**Background**

A brand that sells automation parts online wants an AC servo motor for small machine builders: belt axes, feeders, indexing tables. Customers fit it themselves from a standard drawing. Most returns of such motors come from knocks in transit and torn cables.

**Goals**

- 400 W at 3000 rpm: 1.27 N m continuous, 3.82 N m peak and 5000 rpm top speed, from a 200 V three-phase servo drive.
- Continuous torque holds in 40 °C air with the motor on a 250 x 250 x 6 mm aluminium plate.
- Even turning at low speed, and absolute position within one turn, over a 5 V supply and one data pair.
- Shaft loads of 245 N radial, 25 mm from the mounting face, and 68 N axial either way, for 20,000 hours at 3000 rpm.
- Either cable can be replaced without disturbing the rotor or the position zero.
- Survives a 0.8 m drop in its carton.

**Constraints**

- Mounting: 80 mm square flange, four 7 mm holes on a 90 mm circle, pilot 70 h7 and 3 mm high.
- Shaft end: 14 h6, tip 30 mm from the mounting face, keyway 5 mm wide and 3 mm deep, M5 centre thread.
- At most 85 mm behind the mounting face. Within the 80 mm square, except on the cable side, where 60 mm from the axis is allowed.
- At most 1.6 kg.
- IP55, except at the shaft opening and the cable plugs.
- Separate power and feedback cables, with plugs to suit the drive.
- 20,000 a year, at a middle price.
- The maker builds small electric motors. Volume pays for dedicated tools, but machining is on lathes and three-axis mills, and assembly is by hand at benches with a press and an oven.

# The design

The flange, pilot and shaft end are given, so the real contest is over length. In 85 mm behind the face I need two bearings, a winding for 3.82 N m, an encoder and two cable outlets.

**Bearings inside the windings**

The radial load comes first, because it sets the bearings. They are centred 6 mm and 46.5 mm behind the mounting face, a span of 40.5 mm. With 245 N acting 25 mm in front of the face, the front one carries 245 x 71.5 / 40.5 = 433 N and the rear one 188 N. The front bearing must pass over the 14 mm shaft end, and I want a 1.5 mm shoulder there for the customer's pulley, so I take a 6203 (17 x 40 x 12). A 6001 (12 x 28 x 8) is enough behind.

A 40 N wave spring preloads the pair. Outward thrust on the front bearing is then 68 + 40 = 108 N, and its equivalent load is 0.56 x 433 + 2.3 x 108 = 491 N. Against a rating of about 9.5 kN that gives some 7,200 million turns, or 40,000 hours at 3000 rpm. The rear one, at 0.56 x 188 + 2.3 x 40 = 197 N against about 5.1 kN, lasts over 90,000.

The plain layout puts each bearing beyond the end of the winding. I set them inside it instead. The front bearing's hub reaches 3.9 mm into the ring of coil heads. The rear bearing overlaps the winding's rear end, connection board and header included, by 5.7 mm. The motor is 77 mm long this way; end to end it would be at least 86.6 mm and miss the limit.

The front bearing locates the shaft. A steel front plate clamps its outer ring, and a circlip holds the inner ring against a 21 mm collar. The rear outer ring slides on the spring, so the shaft can grow with heat. The shaft is C45, quenched and tempered. Its weakest loaded section is the 13.6 mm grinding relief at the root of the shaft end: 245 N x 22 mm / 247 mm³ = 22 MPa in bending. Even tripled for the notch and joined by 8 MPa of shear at peak torque, that is far below the steel's fatigue strength of about 300 MPa.

**Getting copper into the slots**

I choose twelve slots and eight poles, with one coil on each tooth, because the coil heads are short. A one-piece core would have to be wound through its slot openings. With 70 turns of 0.53 mm wire on each tooth, neighbouring coils come within 0.8 mm of each other, and no winding needle passes there. Twelve separate teeth would wind easily, but then the bore's roundness depends on twelve joints.

So I split the core differently. The inner lamination is a star of twelve teeth joined by 0.5 mm bridges at the bore, so one punch makes the whole bore. Coils are wound on loose PPS bobbins and pushed on from outside, then a yoke is shrunk over the tooth tips. The bridges leak some flux before they saturate, and I accept that. The stack is 25 mm long, fifty sheets each of star and yoke, all stamped.

The winding gives about 0.49 N m/A hot. At 2.7 A that is 1.32 N m. At 8.5 A it would be 4.2 N m, but the iron saturates, and I estimate 3.9 N m. At 5000 rpm, cold, the back-EMF is 0.52 x 524 / √3 = 157 V between lines, under the 200 V supply.

Twelve coils have 24 wire ends, which is 480,000 joints a year. A ring-shaped four-layer board on the bobbins joins them all and carries the phase header, so nobody sorts and splices leads.

The rotor has two rows of eight magnets. Cogging with this slot and pole count repeats every 15 degrees, so the rows stand 7.5 degrees apart. The rear half of the rotor sheets is simply turned over, and one lamination serves both rows. At 5000 rpm each 4.2 g magnet pulls outward with 22 N, about 0.14 MPa on its bond. A 0.2 mm stainless sleeve covers them, and 0.5 mm of air remains to the stator.

**Heat and the housing**

Copper loss is 3 x 2.7² x 1.7 = 37 W cold and about 54 W hot. The current density is 12 A/mm², the price of a short motor. Heat leaves through yoke, frame and flange into the customer's plate, so those joints must stay tight. At full load the housing may reach 100 °C and burn a hand. A yellow hot-surface label, a 25 mm triangle that is 23 mm wide over its rounded corners and made for 150 °C, is therefore stuck on the frame's side once the motor is closed, and the standard drawing must ask for a guard wherever the motor can be touched in use.

The frame, front flange, rear bracket and encoder cap are A380 die castings, with machining kept to seats, joint faces and holes. The yoke is 0.08 mm larger than the frame's bore and is shrunk in. At 100 °C the aluminium outgrows the steel by 72 x 80 x 10⁻⁵ = 0.06 mm, so retaining compound and a 2 mm dowel back up the fit.

A separate flange lets the pilot, bearing seat and spigot be turned on one open casting, and leaves the frame open at both ends for the stator. Four M4 screws hold each end. At 2 N m each clamps with about 2.5 kN, while peak torque asks for only 93 N at their radius.

**Reading the angle**

A reflective sensor reads a glass code disc on the rear shaft end. The reading gap is 1.75 mm and can vary by 0.43 mm, and heat adds 50 x 80 x 10⁻⁵ = 0.04 mm; the sensor allows 0.5 mm. The disc lies on soft glue with 0.3 mm of room round its bore, so no metal bears on the edge of the glass. It is centred by its own track while the shaft turns in its bearings. The board sits on a cast carrier, placed by two dowels.

**Cables that can be changed**

An outlet on the rear face would add its cover's 13 mm to the length and give 90 mm. Both outlets therefore go on one side, where the power cover reaches 53 mm from the axis. Power comes in at the body and feedback at the encoder cap.

The power cable ends in a plug that reaches through a window to the phase header, and in an earth lug on the bare frame. Two cover screws, the earth screw and the plug free it. The encoder cable also needs the cap off and its contacts drawn from the plug, but disc and board stay put. Under each moulded cover a six-sided crimp ring lies between ribs and takes pull, push and twist, while one rubber moulding seals both joint and cable. How hard a pull it holds isn't shown and is to be tested.

**Order of assembly**

The wound stator goes into the hot frame from the front, then the rear bracket goes on. The rotor is built up with the front flange, bearing and plate, and enters on a guide rod that keeps the magnets off the teeth. Carrier, hub, disc and board follow from the rear. The feedback wires are led through the cap and plugged in before it closes; the power cable, both cable covers and the plugs for the drive come last.

**Check**

- Continuous torque: 1.32 N m calculated, less 0.03 for iron and friction, against 1.27. The winding may reach 135 °C and the housing 100 °C by estimate. To be tested on the stated plate.
- Peak torque: about 3.9 N m estimated against 3.82. The margin is thin; to be tested. If it falls short, the stack must grow; 8 mm of length are spare.
- Top speed: back-EMF fits the supply. Torque available there is to be tested.
- Even turning: to be tested.
- Absolute position on 5 V and one data pair: provided for. The sensor's pads, supply range, gap and track radius must be confirmed before boards are ordered.
- Shaft loads and life: bearing fatigue is met by calculation, 40,000 hours; the life of the grease at 80 to 100 °C is to be worked out from the bearing maker's data and tested. Inward thrust above 40 N overcomes the spring, and the shaft then shifts back through the front bearing's play.
- Cable replacement: met.
- Drop: to be tested once the carton is designed, with the glass disc the first suspect.
- Flange and shaft end: met, with every size as given. Pilot: missed in part. It is 3 mm high over all and 2.6 mm at its 70 mm rim; the step must go, unless the buyer agrees to it.
- Length: met, 77 mm of 85. Cable side: met, 53 mm of 60. Elsewhere the body is 78.5 mm square behind the 80 mm flange.
- Mass: about 1.4 kg estimated; to be weighed.
- IP55: to be tested. The shaft passes the front plate with 0.8 mm of open gap and no lip, so it must not face spray or oil.
- Separate cables with plugs: met. That the plugs suit the chosen drive is to be confirmed.
- Price: not costed.
- Making by lathe, mill, press and oven: missed for the shaft's ground seats and for the disc, which is centred under a microscope and cured by light. That equipment must be added or the work bought.

One weak spot threatens the power cable. It leaves toward the flange, 20.5 mm short of the mounting face. On a plate wider than the flange its axis must turn within about 17 mm, little more than two cable diameters. Even fixed wiring usually wants three to four, so the cover's nose must turn aside or a cable made for this bend be found, and the bend is to be tested.

design.py (build123d, millimetres) builds the pieces and their assembly, and ends with product, the parts list, where each made piece names the folder of its shop programs. Its other words: bodies: what moves as one, the first standing still; joins: how the copies of a body hold; joints: a tree, each at 0 in the pose drawn; flexible: thin and springy; cables: drawn only; order: each copy with the way it comes from, and how far; show: about six seconds of the product at work; in_place: wound, tied or threaded where it sits; yearly: how many are made in a year; spec: the ratings, loads, sizes and flows of such a product; drives: what moves each axis; tools: tool points with their payload; tolerances: datums, sizes and fits that matter, by piece. Part 1 of 2:

FILE: design.py
"""AC servo motor, 400 W, 200 V, flat 80 mm frame."""
import functools
import math

from build123d import *


# ---- Standard face: 80 mm servo flange, 70 h7 pilot, 14 h6 shaft, DIN 6885 keyway, DIN 332 D centre thread
FLANGE, FLANGE_T, FLANGE_CORNER = 80, 8, 8
BOLT_CIRCLE, BOLT_HOLE = 90, 7
PILOT_D, PILOT_H, PILOT_LAND_D, PILOT_STEP = 70, 3, 64, 0.4
SHAFT_D, SHAFT_OUT = 14, 30
KEY_W, KEY_DEPTH, KEY_L, KEY_ANGLE = 5, 3, 16, -45
TIP_THREAD, TIP_THREAD_L, TIP_SINK_D = 5, 8, 6.4
TIP_DRILL_L = 11

# ---- Heights over the floor
FACE_Z = 77  # mounting face
SEAM_Z = 34.5  # frame on rear bracket
DECK_Z = 22.5  # the bracket's machined back, which carries encoder and cap
FRAME_L = FACE_Z - FLANGE_T - SEAM_Z

# ---- Shop practice
STOCK = 0.5  # on cast faces that are machined
DRAFT, CORE_DRAFT, LONG_DRAFT = 1.5, 3, 0.7  # degrees
BLEND = 0.8  # inside corners of castings
LEAD = 0.3  # lead-in chamfers
REGISTER_PLAY, STUB_PLAY = 0.01, 0.005  # on diameter, to the middle of each band: the spigots have transition fits
BEARING_FIT, ROTOR_FIT, YOKE_FIT, SHRINK_FIT = 0.005, 0.025, 0.03, 0.08  # the same for what is tight; the bearing seats come to k5
GLUE = 0.05  # bond line
DOWEL_D, DOWEL_L, DOWEL_HOLE = 2, 5, 2.1  # ISO 2338, and the holes that slip over them
CORD, CORD_GAP, CORD_GROOVE = 1, 0.8, 1.5  # the O-rings, and their grooves' depth and width
SEAL_T, SEAL_GAP = 1.5, 1.2  # flat seals of 50 Shore A, and what they are squeezed to
POWER_SEAL_T, POWER_SEAL_GAP = 2, 1.6  # it lies across two pads, which differ by 0.1 at most: squeezed 15 to 25%
PITCH = {2.5: 0.45, 3: 0.5, 4: 0.7, 5: 0.8}  # metric coarse
TAP_DRILL = {2.5: 2.05, 3: 2.5, 4: 3.3, 5: 4.2}
DRILL_POINT = 140  # degrees
SMALL, SMALL_CLEAR, SMALL_HEAD = 2.5, 2.9, 5.4  # the M2.5 screws
SHORT_L, SMALL_L, LONG_L = 5, 6, 8  # their lengths

# ---- Front flange and front plate
TIE, TIE_CLEAR, TIE_L = 4, 4.5, 10  # the M4 screws at both ends of the frame
TIE_R, TIE_OFFSET = 41, 14  # each lies this angle anticlockwise of a bolt hole
POCKET_R, POCKET_DEPTH, POCKET_MOUTH = 4.2, 4.5, 1.2
PLATE_D, PLATE_T, PLATE_BORE, PLATE_GAP = 58, 3.8, 18.6, 0.2
PLATE_BOSS_D, PLATE_BOSS_H = 44, 0.3
PLATE_SUNK, PLATE_DRAW = 1.5, 0.25  # under the mounting face; the gap that lets it clamp the bearing
PLATE_CIRCLE, PLATE_SEAT, JACK_SPAN, JACK, JACK_SINK = 51, 1.6, 36, 3, 3.8
CLIP_ROOM_D, CLIP_ROOM_H = 31, 1.6
LIP_D, LIP_T, HUB_WALL, FLANGE_WEB = 34, 1.3, 2.2, 3
SPIGOT_L, RIBS, RIB_T, PLATE_BOSS = 4.5, 6, 2, 6.5

# ---- Frame and rear bracket
BODY, RELIEF_AT, RELIEF_R, BODY_EDGE = 78.5, 25, 9.5, 1.5
LOBE_HOLE, LOBE_HOLE_L, TIE_TAP_L, TIE_DRILL_L = 4.5, 14, 9, 11.5
REGISTER_D, REGISTER_L, BRACKET_SPIGOT_L = 70, 3, 2.7  # the stator stops on its shoulder
REAR_CORD_D = 73  # bore of the O-ring in the frame's rear face
BRACKET_DOWEL, BRACKET_DOWEL_IN = (37, 14), 3  # it clocks the bracket, so that the two pads lie in one plane
PAD_Y, PAD_W, PAD_L = 40, 30, 22.5  # seat of the power cover
EAR_T, BRACKET_T, NOTCH_AT = 2.5, 6, 16
DOME_D, DOME_T, CUP_D = 73, 2.5, 67.4
BOSS_D, DUST_BORE, SPIGOT_D, SPIGOT_H = 33, 9, 24, 1.5
HUB_ROOM_D, HUB_ROOM_H = 15, 1.2  # recess before the turning disc hub
WINDOW_W, WINDOW_H, WINDOW_DEPTH = 13.6, 3.6, 8.5  # way for the phase plug
PHASE_ROOM = 1  # over and round the phase header, in a pocket of the bracket's floor
DECK_POINT = 180  # the deck's tapped holes end flat, which keeps a sound wall under that pocket
EARTH, EARTH_L, EARTH_X, EARTH_Z = 3, 5, -2.8, 44.2
PIN_Z = 50.5  # this dowel stands into the bore and keys the stator as it slides in
LABEL_SIDE, LABEL_CORNER, LABEL_T = 25, 1.5, 0.1  # hot-surface label on the frame's side

# ---- Bearings (ISO 15): bore, outside, width, and the inner ring's outside
FRONT_BORE, FRONT_OD, FRONT_W, FRONT_RING = 17, 40, 12, 24.4  # 6203
REAR_BORE, REAR_OD, REAR_W, REAR_RING = 12, 28, 8, 17.1  # 6001
WAVE_OD, WAVE_ID, WAVE_T, WAVE_H = 27.6, 23, 0.3, 1.4  # 3.4 high when free
SHIM_OD, SHIM_ID, SHIM_T = 27.8, 22, 0.2  # keeps the spring from wearing into the aluminium
CLIP_T, CLIP_GROOVE_D, CLIP_GROOVE_W = 1, 16.2, 1.1  # DIN 471
CLIP_BACK, CLIP_LUG, CLIP_LUG_W, CLIP_GAP, CLIP_EYE = 2.3, 3.8, 3.4, 3.3, 1.7

# ---- Stator: 12 slots, in a split core. The coils are wound on loose bobbins and pushed onto a star of teeth, and the yoke is shrunk over its tips.
# 70 turns a tooth, four coils in series, in star: 1.7 ohm a phase, 0.52 N m/A cold and 0.49 hot
SLOTS, SHEET, SHEETS = 12, 0.5, 50
STATOR_D, STATOR_BORE = 72, 43
PIN_NOTCH_W, PIN_NOTCH_AT = 2.2, 34.7
TOOTH_W, SHOE_AT, YOKE_AT, TOOTH_END, TOOTH_PLAY, SLOT_CORNER = 5.2, 22.8, 32.2, 33, 0.04, 0.25
BRIDGE_T, BRIDGE_L = 0.5, 3.6  # they join the shoes into a star, and saturate
BARREL_W, BARREL_L, BARREL_CORNER, CHEEK_T = 7.1, 27.1, 0.8, 0.9  # the bobbin
BOBBIN_PLAY, STACK_PLAY, CHEEK_GAP, BOBBIN_DRAFT = 0.05, 0.15, 0.1, 0.5
OUTER_CHEEK, INNER_CHEEK = 17.6, 16.1  # how far they reach from the middle of the stack; the board lies on the outer ones
BLOCK_AT, BLOCK_W, BLOCK_H = 20.2, 9.4, 2.6  # it holds the terminal pins
# Seven layers of 0.58 over the enamel have room for 72 turns. From wire to iron it is 2 mm at the least, through air and along the cheeks.
WIRE_D, TURNS, BUILD, COIL_GAP = 0.53, 70, 3.6, 0.4  # the gap is to the middle of the slot
TERMINAL_D, TERMINAL_L, TERMINAL_IN, TERMINAL_FIT, TERMINAL_R, TERMINAL_ANGLE = 1, 5, 1.8, 0.05, 21.7, 7.5
RING_OD, RING_ID, RING_T, TERMINAL_HOLE = 64, 38, 1, 1.3  # connection board
PHASE_HEADER_W, PHASE_HEADER_L, PHASE_HEADER_H, PHASE_HEADER_Y, PHASE_PITCH = 13.6, 6, 2.6, -28.2, 4  # on its rear face
PHASE_TAIL, PHASE_GRIP = 0.8, 4  # how far the plug and its two grips stand over the pad
STACK = SHEET * SHEETS
STACK_Z = SEAM_Z + REGISTER_L
RING_Z = STACK_Z + STACK / 2 - OUTER_CHEEK - RING_T
WINDOW_Z = RING_Z - PHASE_HEADER_H / 2

# ---- Rotor: 8 poles in two staggered rows
POLES, STAGGER, AIR_GAP, SLEEVE_T, SLEEVE_PLAY = 8, 7.5, 0.5, 0.2, 0.2  # the play is on diameter, over the bonded magnets
MAGNET_H, MAGNET_EDGE, MAGNET_ARC = 3.5, 3, 41  # ground to 0.03
POLE_RIB_W, POLE_RIB_H = 1, 0.8  # ribs on the core place the magnets
ROTOR_SEAT, ROTOR_HOLE, ROTOR_HOLE_R = 18, 3, 12.5
TAB_W, TAB_H, TAB_PLAY = 3, 1.5, 0.1  # each sheet's tab lies in a keyway of the shaft
COLLAR_D, STUB_D, STUB_TAP_L, STUB_DRILL_L = 21, 8, 7, 9
RELIEF_W, RELIEF_DEPTH = 1, 0.2  # where the grinding wheel runs out at the shoulders
BALANCE_D, BALANCE_BORE, BALANCE_T = 32, 18.15, 1.5
ROTOR_D = STATOR_BORE - 2 * AIR_GAP
CORE_D = ROTOR_D - SLEEVE_PLAY - 2 * (SLEEVE_T + MAGNET_H + GLUE)

# ---- Encoder, measured from the deck toward the rear
CARRIER_D, CARRIER_T, CARRIER_CIRCLE = 41, 2.5, 36
SHROUD_ID, SHROUD_T, SHROUD_H = 27.2, 1.2, 7
POST_D, POST_H, POST_CIRCLE = 5, 10, 34.4
DOWEL_POST_D, BOARD_DOWEL_OUT = 4.5, 1.5  # two more posts, whose dowels place the board
HUB_AT, HUB_L, HUB_BORE_L = 2, 6.5, 4
HUB_D, HUB_FLANGE_D, HUB_FLANGE_T = 12, 20, 1.7
HUB_SCREW, HUB_SCREW_L, HUB_CLEAR = 3, 8, 3.4
DISC_D, DISC_BORE, DISC_T, TRACK_R = 26, 11.6, 1, 10.7
DISC_PLAY = 0.6  # on diameter: room to centre the disc by its track, and no metal bears on the glass's edge
SENSOR_H, SENSOR_GAP = 0.9, 1.75  # it reads over 0.5 more or less; the bands under "tolerances" add up to 0.23, those of chip, disc and bearing to 0.2
BOARD_D, BOARD_T, BOARD_BORE, BOARD_HOLE = 41, 1.6, 7, 2.7
HEADER_W, HEADER_L, HEADER_H, HEADER_Y, HEADER_PITCH = 12, 9.4, 6.4, -11.1, 2  # Molex DuraClik
HEADER_PLUG_OUT = 2.7
STUB_Z = DECK_Z - HUB_AT - HUB_BORE_L
BOARD_Z = DECK_Z - POST_H
HUB_SEAT = POST_H - SENSOR_H - SENSOR_GAP - DISC_T - GLUE - HUB_AT

# ---- Encoder cap
CAP_D, CAP_EDGE, NECK_W, NECK_Y = 47, 0.4, 23, 36.5
CAP_WALL, THROAT_W, CHANNEL_W, CHANNEL_L = 2, 6, 11, 4.6
CAP_STEPS = [(30, 23.5), (36.5, 19.5)]  # beside the neck: width, and how far each stands toward the outlet
CAP_NEAR, CAP_FAR = (7, -26), (15, 22)  # its screws lie sunk in the neck and in two ribs on the far side
CAP_RIB_W, CAP_BORE, CAP_SEAT, CAP_FOOT_D = 9.5, 5.7, 5, 5.2
CAP_WINDOW, CAP_WINDOW_Z = 7, 6.8
GASKET_OVER, GASKET_PLAY = 0.4, 0.2  # over the cap's inner edge, and round its feet

# ---- Outlet covers: x across, y along the motor from their screws, z outward
COVER_EAR_H, COVER_WASHER_D, COVER_WASHER_T, COVER_EDGE = 4.8, 6, 0.5, 0.8
COVER_WALL, BUSH_WALL, BUSH_SQUEEZE = 1.6, 1.4, 0.5
NOSE_LIP, NOSE_PLAY, BUSH_BACK = 1, 0.4, 0.5  # the lip before each bush, its play round the jacket; how far the bush stands inside
GROMMET_T, SIGNAL_GROMMET_L = 0.8, 4  # the encoder's seal also lines the wires' way through the cap
KEEPER_LOW, KEEPER_T, KEEPER_PLAY, KEEPER_LAP = 2.4, 1.4, 0.1, 0.5  # ribs beside and behind each crimp ring
POWER_Z, POWER_SPAN, POWER_W = 43, 21.5, 29
POWER_BACK, POWER_BAR, POWER_CREASE, POWER_FRONT, POWER_NOSE = -16.7, -4, 3, 11, 13.5
POWER_BACK_W, POWER_BAR_W, POWER_STEM_W, POWER_LOW, POWER_HIGH, POWER_AXIS = 21, 27, 15.2, 5.8, 13, 6.1
POWER_BACK_LEAN, NOSE_LEAN = 20, 4
SIGNAL_Z, SIGNAL_SPAN, SIGNAL_W = 9.5, 16, 22
SIGNAL_BACK, SIGNAL_BODY_W, SIGNAL_HIGH, SIGNAL_AXIS = -7.6, 15, 11.8, 5.6
SIGNAL_BEND, SIGNAL_TURN, SIGNAL_FRONT, SIGNAL_NOSE = (0.8, 4), 45, 5, 6.5  # its nose turns aside to pass the power cover

# ---- Pigtails
POWER_D, SIGNAL_D, CORE_WIRE = 7.5, 6, 1.5
SIGNAL_WIRE = 0.8
PLUG_PITCH, PLUG_W, PLUG_T, PLUG_L, PLUG_SILO = 4.2, 18.5, 8, 12, 9
SHELL_W, SHELL_T, SHELL_L = 18.8, 12, 33
SHRINK_D, SHRINK_L = 8.4, 11
LUG_D, LUG_T, LUG_L, LUG_BARREL, LUG_TURN = 5.5, 0.6, 6.5, 3, 165  # earth terminal
WASHER_OD, WASHER_T = 5.6, 1  # DIN 7980
CRIMP_WALL, POWER_CRIMP_L, SIGNAL_CRIMP_L = 0.7, 2.5, 2  # six-sided rings on the jackets, behind the bushes: they take pull, push and twist


def polar(radius, angle):
    return radius * math.cos(math.radians(angle)), radius * math.sin(math.radians(angle))


def turned(x, y, angle):
    return polar(math.hypot(x, y), angle + math.degrees(math.atan2(y, x)))


def lean(height, angle):
    return height * math.tan(math.radians(angle))


QUARTERS = (0, 90, 180, 270)
BOLTS = [polar(BOLT_CIRCLE / 2, 45 + a) for a in QUARTERS]
TIES = [polar(TIE_R, 45 + TIE_OFFSET + a) for a in QUARTERS]
LOBES = [polar(TIE_R, 45 - TIE_OFFSET + a) for a in QUARTERS]
PLATE_SCREWS = [polar(PLATE_CIRCLE / 2, a) for a in (30, 150, 270)]
JACKS = [(-JACK_SPAN / 2, 0), (JACK_SPAN / 2, 0)]
CAP_SCREWS = [(i * x, y) for x, y in (CAP_FAR, CAP_NEAR) for i in (-1, 1)]
POSTS = [polar(POST_CIRCLE / 2, a) for a in (90, 210, 330)]
CARRIER_SCREWS = [polar(CARRIER_CIRCLE / 2, a) for a in (35, 145, 270)]  # uneven, so that the carrier fits one way
BOARD_DOWELS = [polar(POST_CIRCLE / 2, a) for a in (60, 240)]
TEETH = [k * 360 / SLOTS - 120 for k in range(SLOTS)]  # U, V, W, U, ...
TERMINALS = [polar(TERMINAL_R, side * TERMINAL_ANGLE) for side in (-1, 1)]  # of a tooth along +x
BASE = (Align.CENTER, Align.CENTER, Align.MIN)
TOP = (Align.CENTER, Align.CENTER, Align.MAX)


def half_section(points, rounds=(), radius=1):
    """A closed (radius, z) outline to revolve; the corners numbered in rounds get the radius."""
    with BuildSketch(Plane.XZ) as section:
        Polygon(*points, align=None)
        if rounds:
            fillet([v for v in section.vertices() if any(math.dist((v.X, v.Y), points[k]) < 1e-4 for k in rounds)], radius)
    return section.sketch


def punched(corners):
    """An outline from its corners; a third number rounds that corner."""
    with BuildSketch() as outline:
        Polygon(*[corner[:2] for corner in corners], align=None)
        for radius in {corner[2] for corner in corners if corner[2:]}:
            fillet([v for v in outline.vertices() if any(c[2:] == (radius,) and math.dist((v.X, v.Y), c[:2]) < 1e-4 for c in corners)], radius)
    return outline.sketch


def patterned(half, count):
    """The corners of one half, from +x outward, mirrored and repeated round the axis."""
    whole = [(x, -y, *radius) for x, y, *radius in half[::-1]] + half
    return [(*turned(x, y, k * 360 / count), *radius) for k in range(count) for x, y, *radius in whole]


def drafted(sketch, z0, z1, angle=DRAFT):
    """The sketch at z0, extruded up or down to z1 and narrowing by the draft."""
    way = (0, 0, math.copysign(1, z1 - z0))
    with BuildPart() as block:
        extrude(sketch.moved(Location((0, 0, z0))), amount=abs(z1 - z0), dir=way)
        draft([face for face in block.faces() if abs(face.normal_at().Z) < 0.5], Plane((0, 0, z0), z_dir=way), angle)
    return block.part


def cored(sketch, z0, z1, angle=CORE_DRAFT, blend=BLEND):
    """The same as a pocket's core: the edges of its floor are blended."""
    with BuildPart() as core:
        add(drafted(sketch, z0, z1, angle))
        fillet(core.edges().filter_by_position(Axis.Z, z1 - 0.01, z1 + 0.01), blend)
    return core.part


def cored_pin(d, z0, z1, angle=DRAFT):
    """Half section of a pin that is d across at z0 and tapers toward z1."""
    return half_section([(0, z0), (d / 2, z0), (d / 2 - lean(abs(z1 - z0), angle), z1), (0, z1)])


def pins(places, d, z0, z1, angle=DRAFT):
    """Tapered pins at those places: bosses when added, cored holes when subtracted."""
    with BuildPart() as pin:
        revolve(cored_pin(d, z0, z1, angle), Axis.Z)
    return [pin.part.moved(Location(place)) for place in places]


def tube(outside, bore, length):
    with BuildPart() as ring:
        Cylinder(outside / 2, length, align=BASE)
        Hole(bore / 2)
    return ring.part


def blind_depths(d, engaged):
    """How deep tap and drill go for a screw that enters so far."""
    tap = math.ceil(10 * (engaged + 1.5 * PITCH[d])) / 10
    return tap, tap + round(1.5 * PITCH[d] + 0.05, 1)


def blind_threads(face, places, d, engaged, point=DRILL_POINT):
    """Tapped holes in a face (a plane that looks outward). They end in metal, so that none passes a seal."""
    tap, drill = blind_depths(d, engaged)
    core = TAP_DRILL[d] / 2
    with BuildPart() as hole:
        revolve(half_section([(0, 0), (d / 2, 0), (d / 2, -tap), (core, -tap), (core, -drill), (0, -drill - lean(core, 90 - point / 2))]), Axis.Z)
    return [hole.part.moved(face.location * Location(place)) for place in places]


# ================================================================ housing
# Front flange: origin on the mounting face.
HUB_END = -FRONT_W - LIP_T
SPIGOT_END = -FLANGE_T - SPIGOT_L
RECESS_R, RECESS_Z = PLATE_D / 2 + PLATE_GAP, -PLATE_SUNK - PLATE_DRAW
PLATE_GRIP = SHORT_L - PLATE_SEAT - PLATE_DRAW
FLANGE_FACE = [(PILOT_D / 2, 0), (PILOT_D / 2, PILOT_H - PILOT_STEP - LEAD), (PILOT_D / 2 - LEAD, PILOT_H - PILOT_STEP),
               (PILOT_LAND_D / 2 + PILOT_STEP, PILOT_H - PILOT_STEP), (PILOT_LAND_D / 2, PILOT_H)]
FLANGE_BORE = [(RECESS_R + LEAD, PILOT_H), (RECESS_R, PILOT_H - LEAD), (RECESS_R, RECESS_Z), (FRONT_OD / 2 + LEAD, RECESS_Z),
               (FRONT_OD / 2, RECESS_Z - LEAD), (FRONT_OD / 2, -FRONT_W), (LIP_D / 2, -FRONT_W), (LIP_D / 2, HUB_END)]
FLANGE_SPIGOT_R = (STATOR_D - REGISTER_PLAY) / 2
FLANGE_BACK = [(FLANGE_SPIGOT_R - LEAD, SPIGOT_END), (FLANGE_SPIGOT_R, SPIGOT_END + LEAD), (FLANGE_SPIGOT_R, -FLANGE_T)]


def screw_pocket():
    """Open to the flange's edge, with a rounded mouth."""
    edge = FLANGE / 2 - TIES[0][1]
    side = [(POCKET_R, edge - POCKET_MOUTH, 2 * POCKET_MOUTH), (POCKET_R + 2 * POCKET_MOUTH, edge + POCKET_MOUTH), (POCKET_R + 2 * POCKET_MOUTH, 2 * edge)]
    with BuildSketch() as pocket:
        with Locations(TIES[0]):
            Circle(POCKET_R)
            add(punched([(POCKET_R, 0), *side, *[(-x, *rest) for x, *rest in side[::-1]], (-POCKET_R, 0)]))
    return pocket.sketch


HUB_R, RIB_END, WEB_Z = FRONT_OD / 2 + HUB_WALL, 0.5 - FLANGE_T, RECESS_Z - FLANGE_WEB


def flange_pockets():
    """Cored out behind the web, between the ribs and the bosses of the plate's screws."""
    with BuildSketch() as plan:
        Circle(STATOR_D / 2 - 2.25)
        Circle(HUB_R + 0.3, mode=Mode.SUBTRACT)
        with PolarLocations(STATOR_D / 4, RIBS, 30):
            Rectangle(STATOR_D / 2, RIB_T, mode=Mode.SUBTRACT)
        with Locations(*PLATE_SCREWS):
            Circle(PLATE_BOSS / 2, mode=Mode.SUBTRACT)
        fillet(plan.vertices(), 1.5)
    return [cored(face, RIB_END, WEB_Z) for face in plan.faces()]


@functools.cache
def flange_casting():
    back, rim = -FLANGE_T - STOCK, STATOR_D / 2
    with BuildPart() as casting:
        with BuildSketch(Plane.XY.offset(back)):
            RectangleRounded(FLANGE, FLANGE, FLANGE_CORNER)
        extrude(amount=FLANGE_T + 2 * STOCK, taper=DRAFT)
        Cylinder(PILOT_D / 2, 4 * FLANGE_T, mode=Mode.SUBTRACT)
        revolve(half_section([(LIP_D / 2 - 0.6, HUB_END), (HUB_R, HUB_END), (HUB_R + 0.3, RIB_END), (rim - 2.25, RIB_END), (rim - 1.9, SPIGOT_END - STOCK),
                              (rim + 0.35, SPIGOT_END - STOCK), (rim + 0.55, back), (rim + 0.55, STOCK), (PILOT_D / 2 + 0.55, STOCK), (PILOT_D / 2 + 0.4, PILOT_H + STOCK),
                              (RECESS_R - 0.4, PILOT_H + STOCK), (RECESS_R - 0.7, RECESS_Z + STOCK), (FRONT_OD / 2 - 0.3, RECESS_Z + STOCK),
                              (FRONT_OD / 2 - 0.8, -FRONT_W + STOCK), (LIP_D / 2 - 0.45, -FRONT_W + STOCK)], rounds=(8, 11, 13), radius=BLEND), Axis.Z)
        add(flange_pockets(), mode=Mode.SUBTRACT)
        with PolarLocations(0, 4):
            add(drafted(screw_pocket(), 1, -POCKET_DEPTH, CORE_DRAFT), mode=Mode.SUBTRACT)
        add(pins(BOLTS, BOLT_HOLE - 0.5, STOCK, back), mode=Mode.SUBTRACT)
        add(pins(LOBES, LOBE_HOLE, back, -3, CORE_DRAFT), mode=Mode.SUBTRACT)  # cored out from behind
    return casting.part


def make_front_flange():
    with BuildPart() as flange:
        add(flange_casting())
        revolve(half_section([(FLANGE, 2 * PILOT_H), (FLANGE, 0), *FLANGE_FACE, *FLANGE_BORE, (0, HUB_END), (0, 2 * PILOT_H)]), Axis.Z, mode=Mode.SUBTRACT)
        revolve(half_section([(PLATE_D / 2, HUB_END), (PLATE_D / 2, SPIGOT_END), *FLANGE_BACK, (FLANGE, -FLANGE_T), (FLANGE, HUB_END)]), Axis.Z, mode=Mode.SUBTRACT)
        for places, d in ((BOLTS, BOLT_HOLE), (TIES, TIE_CLEAR)):
            with Locations(*places):
                Hole(d / 2)
        add(blind_threads(Plane.XY.offset(RECESS_Z), PLATE_SCREWS, SMALL, PLATE_GRIP), mode=Mode.SUBTRACT)
    return flange.part


# Front plate: origin on its underside. It centres on the front bearing and clamps its outer ring.
PLATE_TOP = [(PLATE_BOSS_D / 2, PLATE_T + PLATE_BOSS_H), (PLATE_BOSS_D / 2 + PLATE_BOSS_H, PLATE_T), (PLATE_D / 2 - LEAD, PLATE_T), (PLATE_D / 2, PLATE_T - LEAD)]
PLATE_INSIDE = [(FRONT_OD / 2 + 0.05 + LEAD, 0), (FRONT_OD / 2 + 0.05, LEAD), (FRONT_OD / 2 + 0.05, PLATE_SUNK), (CLIP_ROOM_D / 2, PLATE_SUNK),
                (CLIP_ROOM_D / 2, PLATE_SUNK + CLIP_ROOM_H), (PLATE_BORE / 2, PLATE_SUNK + CLIP_ROOM_H), (PLATE_BORE / 2, PLATE_T + PLATE_BOSS_H)]


def make_front_plate():
    with BuildPart() as plate:
        revolve(half_section([*PLATE_TOP, (PLATE_D / 2, LEAD), (PLATE_D / 2 - LEAD, 0), *PLATE_INSIDE]), Axis.Z)
        with Locations(*[(x, y, PLATE_T) for x, y in PLATE_SCREWS]):
            CounterBoreHole(SMALL_CLEAR / 2, SMALL_HEAD / 2, PLATE_T - PLATE_SEAT)
        with Locations(*[(x, y, PLATE_T + PLATE_BOSS_H) for x, y in JACKS]):
            CounterSinkHole(JACK / 2, JACK_SINK / 2, counter_sink_angle=90)  # M3: screws in them push the plate off
    return plate.part


def body_outline():
    """The square, its corners relieved for the mounting bolts."""
    with BuildSketch() as outline:
        Rectangle(BODY, BODY)
        with PolarLocations((RELIEF_AT + BODY / 4) * math.sqrt(2), 4, 45, rotate=False):
            RectangleRounded(BODY / 2, BODY / 2, RELIEF_R, mode=Mode.SUBTRACT)
        fillet([v for v in outline.vertices() if max(abs(v.X), abs(v.Y)) > BODY / 2 - 0.01], BODY_EDGE)
    return outline.sketch


# Frame: origin on its rear face. That face gets flange sealant across the pad, where the power seal bridges the seam
FRAME_BORE = [(STATOR_D / 2 + CORD_GROOVE, FRAME_L), (STATOR_D / 2 + CORD_GROOVE, FRAME_L - CORD_GAP), (STATOR_D / 2 + LEAD, FRAME_L - CORD_GAP),
              (STATOR_D / 2, FRAME_L - CORD_GAP - 2 * LEAD), (STATOR_D / 2, REGISTER_L), (REGISTER_D / 2, REGISTER_L), (REGISTER_D / 2, LEAD), (REGISTER_D / 2 + LEAD, 0)]
REAR_GROOVE_R, DOWEL_DEPTH = (REAR_CORD_D + CORD) / 2, BRACKET_DOWEL_IN + 1
FRAME_CORE = [(STATOR_D / 2 - 0.3, FRAME_L + STOCK), (STATOR_D / 2 - 0.8, REGISTER_L + STOCK), (REGISTER_D / 2 - 0.4, REGISTER_L + STOCK), (REGISTER_D / 2 - 0.6, -STOCK)]
PAD_SCREWS, COVER_GRIP = [(i * POWER_SPAN / 2, POWER_Z - SEAM_Z) for i in (-1, 1)], LONG_L - COVER_EAR_H - COVER_WASHER_T
PAD_EARTH, PAD_PIN = (EARTH_X, EARTH_Z - SEAM_Z), (0, PIN_Z - SEAM_Z)  # both lie within the power seal


def pad_outline():
    with BuildSketch() as pad:
        with Locations((0, -PAD_Y - 0.7)):
            RectangleRounded(PAD_W, 7, 1, align=(Align.CENTER, Align.MIN))
    return pad.sketch


@functools.cache
def frame_casting():
    with BuildPart() as casting:
        add(drafted(body_outline(), -STOCK, FRAME_L + STOCK, LONG_DRAFT))
        add(drafted(pad_outline(), -STOCK, PAD_L, 1))
        revolve(half_section([(0, FRAME_L + STOCK), *FRAME_CORE, (0, -STOCK)]), Axis.Z, mode=Mode.SUBTRACT)
        add(pins(LOBES, LOBE_HOLE, FRAME_L + STOCK, FRAME_L - LOBE_HOLE_L) + pins(LOBES, LOBE_HOLE, -STOCK, LOBE_HOLE_L), mode=Mode.SUBTRACT)
        add(pins(TIES, 3, FRAME_L + STOCK, FRAME_L - TIE_TAP_L) + pins(TIES, 3, -STOCK, TIE_TAP_L), mode=Mode.SUBTRACT)  # leads for the tap drill
    return casting.part


def make_frame():
    with BuildPart() as frame:
        add(frame_casting())
        revolve(half_section([(0, FRAME_L + 2), (BODY, FRAME_L + 2), (BODY, FRAME_L), *FRAME_BORE, (BODY, 0), (BODY, -2), (0, -2)]), Axis.Z, mode=Mode.SUBTRACT)
        add(tube(2 * REAR_GROOVE_R + CORD_GROOVE, 2 * REAR_GROOVE_R - CORD_GROOVE, CORD_GAP), mode=Mode.SUBTRACT)
        with Locations(BRACKET_DOWEL):
            Cylinder(DOWEL_D / 2, DOWEL_DEPTH, align=BASE, mode=Mode.SUBTRACT)
        split(bisect_by=Plane.XZ.offset(PAD_Y), keep=Keep.BOTTOM)
        for end in (Plane.XY.offset(FRAME_L), Plane.XY.rotated((180, 0, 0))):
            with Locations(*[Location((x, y, end.origin.Z), end.location.orientation) for x, y in TIES]):
                Cylinder(TIE / 2, TIE_TAP_L, align=TOP, mode=Mode.SUBTRACT)
                Cylinder(TAP_DRILL[TIE] / 2, TIE_DRILL_L, align=TOP, mode=Mode.SUBTRACT)
        add(blind_threads(Plane.XZ.offset(PAD_Y), PAD_SCREWS, SMALL, COVER_GRIP), mode=Mode.SUBTRACT)
        for place, d in ((PAD_EARTH, EARTH), (PAD_PIN, DOWEL_D)):
            with Locations(Plane.XZ.offset(PAD_Y)), Locations(place):
                Cylinder(d / 2, 10, align=TOP, mode=Mode.SUBTRACT)
    return frame.part


def cap_outline(grow=0.0, neck=0.0):
    """The cap seen along the axis: a circle with two ribs, which steps out to the neck for the encoder cover."""
    with BuildSketch() as outline:
        Circle(CAP_D / 2 + grow)
        for width, reach in CAP_STEPS:
            Rectangle(width + 2 * grow, reach + grow, align=(Align.CENTER, Align.MAX))
        Rectangle(NECK_W + 2 * grow, NECK_Y + neck, align=(Align.CENTER, Align.MAX))
        fillet(outline.vertices().filter_by_position(Axis.Y, -2 * NECK_Y, -1), 1.3)
        for x, y in CAP_SCREWS[:2]:
            SlotCenterPoint((x / 2, y / 2), (x, y), CAP_RIB_W + 2 * grow)
        fillet([v for v in outline.vertices() if v.Y > 1 and math.hypot(v.X, v.Y) < CAP_D / 2 + grow + 0.1], 1.3)
    return outline.sketch


# Rear bracket: origin on the face that meets the frame.
DECK, CUP_FLOOR = DECK_Z - SEAM_Z, -BRACKET_T
SPRING_FLOOR = -REAR_W - WAVE_H - SHIM_T
PHASE_FLOOR = RING_Z - PHASE_HEADER_H - PHASE_ROOM - SEAM_Z
BRACKET_SPIGOT_R, DECK_SPIGOT_R = (REGISTER_D - REGISTER_PLAY) / 2, (SPIGOT_D - REGISTER_PLAY) / 2
BRACKET_FACE = [(BRACKET_SPIGOT_R - LEAD, BRACKET_SPIGOT_L), (BRACKET_SPIGOT_R, BRACKET_SPIGOT_L - LEAD), (BRACKET_SPIGOT_R, 0)]
BRACKET_BORE = [(REAR_OD / 2 + 0.5, 0), (REAR_OD / 2, -0.5), (REAR_OD / 2, SPRING_FLOOR)]
BRACKET_DECK = [(DECK_SPIGOT_R - LEAD, DECK - SPIGOT_H), (DECK_SPIGOT_R, DECK - SPIGOT_H + LEAD), (DECK_SPIGOT_R, DECK)]
HUB_ROOM = [(HUB_ROOM_D / 2, DECK - SPIGOT_H), (HUB_ROOM_D / 2, DECK - SPIGOT_H + HUB_ROOM_H), (DUST_BORE / 2 - 0.3, DECK - SPIGOT_H + HUB_ROOM_H)]
DECK_THREADS = [(CAP_SCREWS, LONG_L - CAP_SEAT), (CARRIER_SCREWS, SMALL_L - CARRIER_T)]


@functools.cache
def bracket_casting():
    dome = CUP_FLOOR - DOME_T
    with BuildPart() as casting:
        add(drafted(body_outline(), STOCK, -BRACKET_T))
        with BuildSketch(mode=Mode.PRIVATE) as notch:
            with Locations((NOTCH_AT, NOTCH_AT)):
                Rectangle(BODY / 3, BODY / 3, align=Align.MIN)
        with PolarLocations(0, 4):
            add(drafted(notch.sketch, -BRACKET_T, -EAR_T, CORE_DRAFT), mode=Mode.SUBTRACT)  # cut back at each corner, where the screws' heads sit
        with BuildSketch(mode=Mode.PRIVATE) as plan:
            Circle(DOME_D / 2)
            add(pad_outline())
            Rectangle(PAD_W, PAD_Y - 3, align=(Align.CENTER, Align.MAX))
        add(drafted(plan.sketch, STOCK, dome))
        add(drafted(cap_outline(grow=0.6, neck=-0.1), dome, DECK - STOCK, CORE_DRAFT))  # the deck
        fillet(casting.faces().filter_by_position(Axis.Z, dome - 0.01, dome + 0.01)[0].inner_wires()[0].edges(), BLEND)
        revolve(cored_pin(SPIGOT_D + 1.2, DECK, DECK - SPIGOT_H - STOCK, CORE_DRAFT), Axis.Z)
        revolve(cored_pin(REGISTER_D + 1.1, 0, BRACKET_SPIGOT_L + STOCK, CORE_DRAFT), Axis.Z)
        revolve(half_section([(0, 2 * BRACKET_SPIGOT_L), (CUP_D / 2 + 0.15, 2 * BRACKET_SPIGOT_L), (CUP_D / 2 - 0.4, CUP_FLOOR), (BOSS_D / 2 + 0.35, CUP_FLOOR), (BOSS_D / 2, 0),
                              (REAR_OD / 2 - 0.3, 0), (REAR_OD / 2 - 0.75, SPRING_FLOOR + STOCK), (WAVE_ID / 2 - 1, SPRING_FLOOR + STOCK),
                              (WAVE_ID / 2 - 2, SPRING_FLOOR - STOCK), (DUST_BORE / 2 - 0.4, SPRING_FLOOR - STOCK), (DUST_BORE / 2 - 0.7, DECK - 3), (0, DECK - 3)],
                             rounds=(2, 3)), Axis.Z, mode=Mode.SUBTRACT)
        with BuildSketch(mode=Mode.PRIVATE) as pocket:
            with Locations((0, PHASE_HEADER_Y)):
                RectangleRounded(PHASE_HEADER_W + 2 * PHASE_ROOM, PHASE_HEADER_L + 2 * PHASE_ROOM, PHASE_ROOM)
        add(cored(pocket.sketch, CUP_FLOOR + BLEND, PHASE_FLOOR), mode=Mode.SUBTRACT)
    return casting.part


def make_rear_bracket():
    with BuildPart() as bracket:
        add(bracket_casting())
        revolve(half_section([(PLATE_D / 2, 2 * BRACKET_SPIGOT_L), (PLATE_D / 2, BRACKET_SPIGOT_L), *BRACKET_FACE, (BODY, 0), (BODY, 2 * BRACKET_SPIGOT_L)]), Axis.Z, mode=Mode.SUBTRACT)
        revolve(half_section([(0, 0), *BRACKET_BORE, (0, SPRING_FLOOR)]), Axis.Z, mode=Mode.SUBTRACT)
        revolve(half_section([(HUB_ROOM[-1][0], DECK - 5), *HUB_ROOM[::-1], *BRACKET_DECK, (BODY, DECK), (BODY, DECK - 5)]), Axis.Z, mode=Mode.SUBTRACT)
        split(bisect_by=Plane.XZ.offset(PAD_Y), keep=Keep.BOTTOM)
        for places, d in (([(0, 0)], DUST_BORE), (TIES, TIE_CLEAR), ([BRACKET_DOWEL], DOWEL_HOLE)):
            with Locations(*places):
                Hole(d / 2)
        for places, engaged in DECK_THREADS:
            add(blind_threads(Plane((0, 0, DECK), (-1, 0, 0), (0, 0, -1)), places, SMALL, engaged, DECK_POINT), mode=Mode.SUBTRACT)
        with BuildSketch(Plane.XZ.offset(PAD_Y)):
            with Locations((0, WINDOW_Z - SEAM_Z)):
                SlotOverall(WINDOW_W, WINDOW_H)
        extrude(amount=-WINDOW_DEPTH, mode=Mode.SUBTRACT)
    return bracket.part


# Encoder cap: origin on its closed end.
CAP_L = DECK_Z - SEAL_GAP
NECK_SCREWS = [(i * SIGNAL_SPAN / 2, SIGNAL_Z) for i in (-1, 1)]


def room_outline(inset=0.0):
    """Room for the encoder, and the wires' way between the near screws to the outlet."""
    with BuildSketch() as room:
        Circle(CAP_D / 2 - CAP_WALL - inset)
        Rectangle(THROAT_W - 2 * inset, NECK_Y - CAP_WALL - inset, align=(Align.CENTER, Align.MAX))
        with Locations((0, CAP_WALL + CHANNEL_L / 2 - NECK_Y)):
            RectangleRounded(CHANNEL_W - 2 * inset, CHANNEL_L - 2 * inset, 1.4 - inset)
        fillet([v for v in room.vertices() if abs(v.X) < THROAT_W / 2 + 0.01 and v.Y > CAP_WALL + 1 - NECK_Y], 0.9)
    return room.sketch


def cap_room():
    return cored(room_outline(), CAP_L, CAP_WALL, DRAFT)


@functools.cache
def cap_casting():
    with BuildPart() as casting:
        add(drafted(cap_outline(neck=0.9), CAP_L, 0))
        chamfer(casting.edges().group_by(Axis.Z)[0], CAP_EDGE)
        add(pins(CAP_SCREWS, CAP_FOOT_D, CAP_L, DECK_Z, CORE_DRAFT))  # feet: they set the gasket's squeeze
        add(cap_room(), mode=Mode.SUBTRACT)
        add(pins(CAP_SCREWS, CAP_BORE, 0, DECK_Z - CAP_SEAT) + pins(CAP_SCREWS, SMALL_CLEAR + 0.1, DECK_Z, DECK_Z - CAP_SEAT, 1), mode=Mode.SUBTRACT)
    return casting.part


def make_encoder_cap():
    with BuildPart() as cap:
        add(cap_casting())
        split(bisect_by=Plane.XZ.offset(NECK_Y), keep=Keep.BOTTOM)
        with BuildSketch(Plane.XZ.offset(NECK_Y)):
            with Locations((0, CAP_WINDOW_Z)):
                Circle(CAP_WINDOW / 2)
        extrude(amount=-CAP_WALL - CHANNEL_L / 2, mode=Mode.SUBTRACT)
        add(blind_threads(Plane.XZ.offset(NECK_Y), NECK_SCREWS, SMALL, COVER_GRIP), mode=Mode.SUBTRACT)
    return cap.part


def gasket_outlines():
    return cap_outline(neck=-0.3), room_outline(GASKET_OVER)


def make_cap_gasket():
    """It goes round each of the cap's feet, so the screws' holes stay outside."""
    outside, inside = gasket_outlines()
    with BuildPart() as gasket:
        extrude(outside, amount=SEAL_T)
        extrude(inside, amount=SEAL_T, mode=Mode.SUBTRACT)
        with Locations(*CAP_SCREWS):
            Hole((CAP_FOOT_D + GASKET_PLAY) / 2)
    return gasket.part


# ================================================================ stator
HALF_SLOT, TOOTH_TIP = 180 / SLOTS, TOOTH_END + YOKE_FIT / 2
SHOE_W = lean(SHOE_AT, HALF_SLOT) - BRIDGE_L / 2 / math.cos(math.radians(HALF_SLOT))
# Half a tooth along +x, from its tip down to the bridge; half of its notch in the yoke, out to the middle of the slot
TOOTH = [(TOOTH_TIP, TOOTH_W / 2 - LEAD), (TOOTH_TIP - LEAD, TOOTH_W / 2), (SHOE_AT, TOOTH_W / 2, SLOT_CORNER), (SHOE_AT, SHOE_W),
         (*turned(STATOR_BORE / 2 + BRIDGE_T, -BRIDGE_L / 2, HALF_SLOT), SLOT_CORNER)]
YOKE_NOTCH = [(TOOTH_END, (TOOTH_W + TOOTH_PLAY) / 2, SLOT_CORNER), (YOKE_AT, (TOOTH_W + TOOTH_PLAY) / 2), (YOKE_AT, lean(YOKE_AT, HALF_SLOT) - 0.3)]


def make_stator_lamination():
    """The star of teeth."""
    with BuildPart() as lamination:
        with BuildSketch():
            add(punched(patterned(TOOTH, SLOTS)))
            Circle(STATOR_BORE / 2, mode=Mode.SUBTRACT)
        extrude(amount=SHEET)
    return lamination.part


def make_yoke_lamination():
    with BuildPart() as lamination:
        with BuildSketch():
            Circle((STATOR_D + SHRINK_FIT) / 2)
            add(punched(patterned(YOKE_NOTCH, SLOTS)), mode=Mode.SUBTRACT)
            with Locations((0, -PIN_NOTCH_AT)):
                RectangleRounded(PIN_NOTCH_W, DOWEL_L, SLOT_CORNER, align=(Align.CENTER, Align.MAX), mode=Mode.SUBTRACT)
        extrude(amount=SHEET)
    return lamination.part


# Bobbin and coil: origin on the motor's axis at the middle of the stack, the tooth along +x.
BOBBIN_IN, BOBBIN_OUT = SHOE_AT + BOBBIN_PLAY, YOKE_AT - BOBBIN_PLAY
COIL_IN, COIL_OUT = BOBBIN_IN + CHEEK_T, BOBBIN_OUT - CHEEK_T


def slot_edge(x, gap):
    """How far to the side something at x may reach, if it keeps that gap to the middle of the slot."""
    return lean(x, HALF_SLOT) - gap / math.cos(math.radians(HALF_SLOT))


def cheek(x, rear, front, corner, block=False):
    """It covers shoe or yoke out to the middle of the slot. The mould parts at y = 0."""
    wide = slot_edge(x + CHEEK_T, CHEEK_GAP)
    thin = lean(wide, BOBBIN_DRAFT)
    with BuildPart() as plate:
        with BuildSketch():
            side = [(x + thin, slot_edge(x + thin, CHEEK_GAP)), (x + CHEEK_T - thin, slot_edge(x + CHEEK_T - thin, CHEEK_GAP))]
            Polygon((x, 0), *[(u, -v) for u, v in side], (x + CHEEK_T, 0), *side[::-1], align=None)
        extrude(amount=STACK, both=True)
        if block:
            with BuildSketch(Plane.XZ):
                with Locations((BLOCK_AT, BLOCK_H - rear)):
                    Rectangle(x + CHEEK_T / 2 - BLOCK_AT, 2 * BLOCK_H, align=(Align.MIN, Align.MAX))
            extrude(amount=BLOCK_W / 2, both=True, taper=BOBBIN_DRAFT)
        with BuildSketch(Plane.YZ):
            side = [(wide - corner, thin - rear), (wide + corner, 2 * corner - rear), (wide + corner, front - 2 * corner), (wide - corner, front - thin)]
            Polygon((0, -rear), *side, (0, front), *[(-y, z) for y, z in side[::-1]], align=None)
        extrude(amount=STATOR_D, mode=Mode.INTERSECT)
    return plate.part


def tooth_room(x=BLOCK_AT):
    """Widest at the mouth that meets the tooth first."""
    with BuildPart() as room:
        with BuildSketch(Plane.YZ.offset(BOBBIN_OUT)):
            Rectangle(TOOTH_W + 2 * BOBBIN_PLAY, STACK + 2 * STACK_PLAY)
        extrude(amount=x - BOBBIN_OUT, taper=-BOBBIN_DRAFT)
    return room.part


def terminal_holes(z=-OUTER_CHEEK):
    with BuildPart() as holes:
        with Locations(*[(x, y, TERMINAL_IN - INNER_CHEEK) for x, y in TERMINALS]):
            Cylinder((TERMINAL_D - TERMINAL_FIT) / 2, TERMINAL_IN - INNER_CHEEK - z, align=TOP)
    return holes.part


def make_slot_insulator():
    """A bobbin in one piece, with no joint: it closes round the whole tooth."""
    with BuildPart() as bobbin:
        with BuildSketch(Plane.YZ.offset(BOBBIN_IN + CHEEK_T / 2)):
            RectangleRounded(BARREL_W, BARREL_L, BARREL_CORNER)
        extrude(amount=COIL_OUT - BOBBIN_IN)
        add(cheek(BOBBIN_IN, INNER_CHEEK, OUTER_CHEEK, 1, block=True))
        add(cheek(COIL_OUT, OUTER_CHEEK, OUTER_CHEEK, 2))
        add(tooth_room(), mode=Mode.SUBTRACT)
        add(terminal_holes(), mode=Mode.SUBTRACT)
    return bobbin.part


def make_coil():
    """Wound in layers while the bobbin turns on a spindle. Its two ends are wrapped round the terminal pins."""
    first = slot_edge(COIL_IN, COIL_GAP) - BARREL_W / 2
    full = COIL_IN + (BUILD - first) / lean(1, HALF_SLOT)
    ends = -INNER_CHEEK - 0.1 - WIRE_D / 2
    with BuildPart() as coil:
        for x, build in ((COIL_IN, first), (full, BUILD), (COIL_OUT, BUILD)):
            with BuildSketch(Plane.YZ.offset(x)):
                RectangleRounded(BARREL_W + 2 * build, BARREL_L + 2 * build, BARREL_CORNER + build)
        loft(ruled=True)
        with BuildSketch(Plane.YZ):
            RectangleRounded(BARREL_W, BARREL_L, BARREL_CORNER)
        extrude(amount=STATOR_D, mode=Mode.SUBTRACT)
        with Locations(*[Location((x, y, ends - 0.1), (0, 90, 0)) for x, y in TERMINALS]):
            Cylinder(WIRE_D / 2, full - TERMINAL_R, align=BASE)
        with Locations(*[(x, y, ends + WIRE_D / 2) for x, y in TERMINALS]):
            Cylinder(TERMINAL_D / 2 + WIRE_D, 2 * WIRE_D, align=TOP)
            Hole(TERMINAL_D / 2, 2 * WIRE_D, mode=Mode.SUBTRACT)
    return coil.part


def make_connection_board():
    with BuildPart() as board:
        with BuildSketch():
            Circle(RING_OD / 2)
            Circle(RING_ID / 2, mode=Mode.SUBTRACT)
            with Locations(*[turned(x, y, tooth) for tooth in TEETH for x, y in TERMINALS]):
                Circle(TERMINAL_HOLE / 2, mode=Mode.SUBTRACT)
        extrude(amount=RING_T)
    return board.part


# ================================================================ rotor
# Shaft: origin level with the mounting face. Each seat: diameter, from, to.
COLLAR_Z, REAR_SHOULDER, STUB_END = STACK_Z + STACK + BALANCE_T - FACE_Z, SEAM_Z - FACE_Z, STUB_Z - FACE_Z
FRONT_SEATS = [(SHAFT_D, SHAFT_OUT, PILOT_H), (FRONT_BORE + BEARING_FIT, PILOT_H, -FRONT_W)]
REAR_SEATS = [(STUB_D - STUB_PLAY, STUB_END, REAR_SHOULDER - REAR_W - 0.5), (REAR_BORE + BEARING_FIT, REAR_SHOULDER - REAR_W - 0.5, REAR_SHOULDER),
              (ROTOR_SEAT + ROTOR_FIT, REAR_SHOULDER, COLLAR_Z)]
# Grooves: diameter, from, to
GROOVES = [(d - 2 * RELIEF_DEPTH, *sorted((end, end + math.copysign(RELIEF_W, start - end)))) for d, start, end in FRONT_SEATS + REAR_SEATS[:2]]
GROOVES.append((CLIP_GROOVE_D, 0, CLIP_GROOVE_W))
TAB_FLOOR, TAB_WAY_END = ROTOR_SEAT / 2 - TAB_H - TAB_PLAY, COLLAR_Z - 0.2


def stepped(seats, stock=0.0):
    """Outline of the seats from the shaft's end to its collar, each with its lead-in."""
    outline = []
    for d, start, end in seats:
        lead = 0.9 if start == REAR_SHOULDER else 0.5  # this shoulder meets the bearing's inner ring only
        outline += [(d / 2 - lead, start), (d / 2 + stock, start + math.copysign(lead + stock, end - start)), (d / 2 + stock, end)]
    return outline


def make_shaft():
    with BuildPart() as shaft:
        revolve(half_section([(0, SHAFT_OUT), *stepped(FRONT_SEATS), (COLLAR_D / 2, -FRONT_W), (COLLAR_D / 2, COLLAR_Z), *stepped(REAR_SEATS)[::-1], (0, STUB_END)]), Axis.Z)
        for d, z0, z1 in GROOVES:
            revolve(half_section([(d / 2, z0), (COLLAR_D, z0), (COLLAR_D, z1), (d / 2, z1)]), Axis.Z, mode=Mode.SUBTRACT)
        with BuildSketch(Plane.YZ.offset(SHAFT_D / 2 - KEY_DEPTH)):
            with Locations((0, SHAFT_OUT)):
                SlotOverall(2 * KEY_L, KEY_W, rotation=90)
        extrude(amount=KEY_DEPTH, mode=Mode.SUBTRACT)
        with BuildSketch(Plane.YZ.offset(TAB_FLOOR)):
            with Locations((0, REAR_SHOULDER)):
                SlotOverall(2 * (TAB_WAY_END - REAR_SHOULDER), TAB_W, rotation=90)
        extrude(amount=2 * TAB_H, mode=Mode.SUBTRACT)
        with Locations((0, 0, SHAFT_OUT)):
            CounterSinkHole(TIP_THREAD / 2, TIP_SINK_D / 2, TIP_THREAD_L, 90)
            Hole(TAP_DRILL[TIP_THREAD] / 2, TIP_DRILL_L)
        with Locations(Location((0, 0, STUB_END), (180, 0, 0))):
            CounterSinkHole(HUB_SCREW / 2, HUB_SCREW / 2 + LEAD, STUB_TAP_L, 90)
            Hole(TAP_DRILL[HUB_SCREW] / 2, STUB_DRILL_L)
    return shaft.part


ROTOR_HOLES = [polar(ROTOR_HOLE_R, a + 45) for a in QUARTERS]
RIB_ANGLE = 180 / POLES + STAGGER / 2


def rotor_bore():
    with BuildSketch() as bore:
        Circle(ROTOR_SEAT / 2)
        with Locations((ROTOR_SEAT / 2 - TAB_H, 0)):
            RectangleRounded(2 * TAB_H, TAB_W - TAB_PLAY, SLOT_CORNER, align=(Align.MIN, Align.CENTER), mode=Mode.SUBTRACT)
    return bore.sketch

def make_rotor_lamination():
    """Its ribs stand half the stagger off its tab. The rear half of the stack is turned over, which staggers the two rows."""
    with BuildPart() as lamination:
        with BuildSketch():
            Circle(CORE_D / 2)
            with PolarLocations(CORE_D / 2, POLES, RIB_ANGLE):
                RectangleRounded(2 * POLE_RIB_H, POLE_RIB_W, SLOT_CORNER)
            add(rotor_bore(), mode=Mode.SUBTRACT)
            with Locations(*ROTOR_HOLES):
                Circle(ROTOR_HOLE / 2, mode=Mode.SUBTRACT)
        extrude(amount=SHEET)
    return lamination.part


def make_magnet():
    """Thickest in the middle, which rounds the field toward a sine; its ends are chamfered for the sleeve. Origin on the rotor's axis."""
    core, half = CORE_D / 2 + GLUE, MAGNET_ARC / 2
    with BuildPart() as magnet:
        with BuildSketch():
            with BuildLine():
                ThreePointArc(polar(core, -half), (core, 0), polar(core, half))
                Line(polar(core, half), polar(core + MAGNET_EDGE, half))
                ThreePointArc(polar(core + MAGNET_EDGE, half), (core + MAGNET_H, 0), polar(core + MAGNET_EDGE, -half))
                Line(polar(core + MAGNET_EDGE, -half), polar(core, -half))
            make_face()
        extrude(amount=STACK / 2)
        chamfer(magnet.edges().filter_by(GeomType.CIRCLE).sort_by(Axis.X)[-2:], LEAD)
    return magnet.part


def make_rotor_sleeve():
    return tube(ROTOR_D, ROTOR_D - 2 * SLEEVE_T, STACK)


def make_balance_ring():
    return tube(BALANCE_D, BALANCE_BORE, BALANCE_T)


# ================================================================ encoder: +z of these pieces points to the rear
@functools.cache
def carrier_casting():
    with BuildPart() as casting:
        revolve(half_section([(SPIGOT_D / 2 - 0.5, -STOCK), (CARRIER_D / 2 + lean(CARRIER_T + STOCK, DRAFT), -STOCK), (CARRIER_D / 2, CARRIER_T), (SHROUD_ID / 2 + SHROUD_T + 0.15, CARRIER_T),
                              (SHROUD_ID / 2 + SHROUD_T, SHROUD_H), (SHROUD_ID / 2, SHROUD_H), (SHROUD_ID / 2 - 0.25, CARRIER_T), (SPIGOT_D / 2 - 0.33, CARRIER_T)],
                             rounds=(3, 6), radius=0.5), Axis.Z)
        add(pins(POSTS, POST_D + 0.5, 1, POST_H + STOCK) + pins(BOARD_DOWELS, DOWEL_POST_D + 0.7, 1, POST_H + STOCK))
        add(pins(CARRIER_SCREWS, SMALL_CLEAR + 0.25, -STOCK, CARRIER_T, 2), mode=Mode.SUBTRACT)
    return casting.part


POST_DOWEL_DEPTH = DOWEL_L - BOARD_DOWEL_OUT + 1


def make_encoder_carrier():
    with BuildPart() as carrier:
        add(carrier_casting())
        Box(BODY, BODY, POST_H, align=BASE, mode=Mode.INTERSECT)  # faced on both sides
        Hole(SPIGOT_D / 2)
        with Locations(*POSTS):
            Hole(SMALL / 2)
        with Locations(*[(x, y, POST_H) for x, y in BOARD_DOWELS]):
            Hole(DOWEL_D / 2, POST_DOWEL_DEPTH)
    return carrier.part


HUB_BOSS = (DISC_BORE - DISC_PLAY) / 2
HUB_OUTSIDE = [(HUB_BOSS - LEAD, HUB_L), (HUB_BOSS, HUB_L - LEAD), (HUB_BOSS, HUB_SEAT), (HUB_FLANGE_D / 2, HUB_SEAT),
               (HUB_FLANGE_D / 2, HUB_SEAT - HUB_FLANGE_T), (HUB_D / 2, HUB_SEAT - HUB_FLANGE_T), (HUB_D / 2, LEAD), (HUB_D / 2 - LEAD, 0)]
HUB_INSIDE = [(STUB_D / 2 + LEAD, 0), (STUB_D / 2, LEAD), (STUB_D / 2, HUB_BORE_L), (HUB_CLEAR / 2, HUB_BORE_L)]


def make_disc_hub():
    with BuildPart() as hub:
        revolve(half_section([*HUB_OUTSIDE, *HUB_INSIDE, (HUB_CLEAR / 2, HUB_L)]), Axis.Z)
    return hub.part


def make_code_disc():
    return tube(DISC_D, DISC_BORE, DISC_T)


def make_encoder_board():
    with BuildPart() as board:
        Cylinder(BOARD_D / 2, BOARD_T, align=BASE)
        Hole(BOARD_BORE / 2)
        for places, d in ((POSTS, BOARD_HOLE), (BOARD_DOWELS, DOWEL_HOLE)):
            with Locations(*places):
                Hole(d / 2)
    return board.part


# ================================================================ board connectors: origin on the board, the mouth toward -y
HEADER, PHASE_HEADER = (HEADER_W, HEADER_L, HEADER_H), (PHASE_HEADER_W, PHASE_HEADER_L, PHASE_HEADER_H)
HEADER_WALL = 0.8


def plug_nose(width, length, height):
    """What enters a header. Two corners are cut, so that it goes in one way only."""
    with BuildPart() as bar:
        with BuildSketch(Plane.XZ.offset(length / 2)) as section:
            with Locations((0, height / 2)):
                Rectangle(width - 2 * HEADER_WALL, 0.7 * height)
            chamfer(section.vertices().group_by(Axis.Y)[-1], 0.15 * height)
        extrude(amount=1.2 - length)
    return bar.part


def make_header(width, length, height):
    with BuildPart() as header:
        Box(width, length, height, align=BASE)
        add(plug_nose(width, length, height), mode=Mode.SUBTRACT)
        with Locations((0, 0, height / 2)):
            Box(width, 1.2, 1, mode=Mode.SUBTRACT)  # windows for the plug's pips
    return header.part


def header_plug(width, length, height, out):
    """The nose with its pips, and a body that stands so far out of the header."""
    side = width / 2 - HEADER_WALL
    with BuildPart() as plug:
        add(plug_nose(width, length, height))
        chamfer(plug.edges().group_by(Axis.Y)[-1], LEAD)
        with BuildSketch(Plane.XZ.offset(length / 2)):
            with Locations((0, height / 2)):
                RectangleRounded(2 * side, height - 0.2, 0.25)
        extrude(amount=out)
        with BuildSketch(Plane.XY.offset(height / 2)):
            Polygon((-side - 0.3, -0.55), (side + 0.3, -0.55), (side, 0.55), (-side, 0.55), align=None)  # pips with a lead-in
        extrude(amount=0.4, both=True)
    return plug.part


def make_board_plug():
    return header_plug(*HEADER, HEADER_PLUG_OUT)


def make_phase_plug():
    """It reaches in through the bracket's window. Fingers take it by its two grips, and the cover's roof over them keeps it in."""
    pad = -PAD_Y - PHASE_HEADER_Y
    with BuildPart() as plug:
        add(header_plug(*PHASE_HEADER, PHASE_TAIL - pad - PHASE_HEADER_L / 2))
        with Locations(*[(side * (PHASE_HEADER_W / 2 - 0.6), pad - 0.3, PHASE_HEADER_H / 2) for side in (-1, 1)]):
            Box(2, PHASE_GRIP - 0.3, PHASE_HEADER_H - 0.2, align=(Align.CENTER, Align.MAX, Align.CENTER))
    return plug.part


# ================================================================ cable outlets
def arch(width, axis, plane):
    """A round-topped section that stands on z = 0, with the cable's axis at that height."""
    with BuildSketch(plane) as section:
        with Locations((0, axis)):
            Circle(width / 2)
        foot = width / 2 + lean(axis, 2)
        Polygon((-foot, 0), (foot, 0), (width / 2, axis), (-width / 2, axis), align=None)
        Rectangle(2 * width, width, align=(Align.CENTER, Align.MAX), mode=Mode.SUBTRACT)
    return section.sketch


def nose(width, axis, start, end):
    """That section along +y, from start to end, where its face leans back."""
    with BuildPart() as bar:
        extrude(arch(width, axis, Plane.XZ.offset(-start)), amount=end - start + 1, dir=(0, 1, 0))
        split(bisect_by=Plane((0, end, axis), z_dir=(0, 1, lean(1, NOSE_LEAN))), keep=Keep.BOTTOM)
    return bar.part


def power_plan(inset=0.0):
    """The power cover's raised T."""
    bar, stem = POWER_BAR_W / 2 - inset, POWER_STEM_W / 2 - inset
    half = [(POWER_BACK_W / 2 - 0.7 * inset, POWER_BACK + inset), (bar, POWER_BAR - inset), (stem, POWER_BAR - inset), (stem, POWER_FRONT - inset)]
    with BuildSketch() as plan:
        Polygon(*half, *[(-x, y) for x, y in half[::-1]], align=None)
        fillet([v for v in plan.vertices() if abs(v.X) > stem + 1], 2.2 - inset)
        fillet([v for v in plan.vertices() if math.dist((abs(v.X), v.Y), half[2]) < 1e-4], COVER_WASHER_D / 2 - 0.4 + inset / 4)  # round the screws
        fillet(plan.vertices().group_by(Axis.Y)[-1], 0.6 if inset > 0 else 1)
    return plan.sketch


def power_wedge(inset=0.0):
    """All that lies under the power cover's sloping roof and leaning back."""
    back, kink = POWER_BACK + inset - 0.1, POWER_SEAL_T + 0.5
    with BuildPart() as wedge:
        with BuildSketch(Plane.YZ) as side:
            Polygon((back, -1), (POWER_NOSE, -1), (POWER_NOSE, POWER_HIGH - inset), (POWER_CREASE, POWER_HIGH - inset),
                    (back + lean(POWER_LOW - kink - inset, POWER_BACK_LEAN), POWER_LOW - 0.8 * inset), (back, kink), align=None)
            fillet(side.vertices().group_by(Axis.Y)[-1].sort_by(Axis.X)[0], 10)
        extrude(amount=POWER_W, both=True)
    return wedge.part


POWER_BUSH, SIGNAL_BUSH = POWER_D + 2 * BUSH_WALL, SIGNAL_D + 2 * BUSH_WALL
POWER_SCREWS, SIGNAL_SCREWS = [(i * POWER_SPAN / 2, 0) for i in (-1, 1)], [(i * SIGNAL_SPAN / 2, 0) for i in (-1, 1)]
POWER_BUSH_AT, SIGNAL_BUSH_AT = POWER_FRONT - COVER_WALL - BUSH_BACK, SIGNAL_FRONT - COVER_WALL - BUSH_BACK
POWER_JACKET, SIGNAL_JACKET = POWER_BUSH_AT - POWER_CRIMP_L, SIGNAL_BUSH_AT - SIGNAL_CRIMP_L  # where each jacket ends
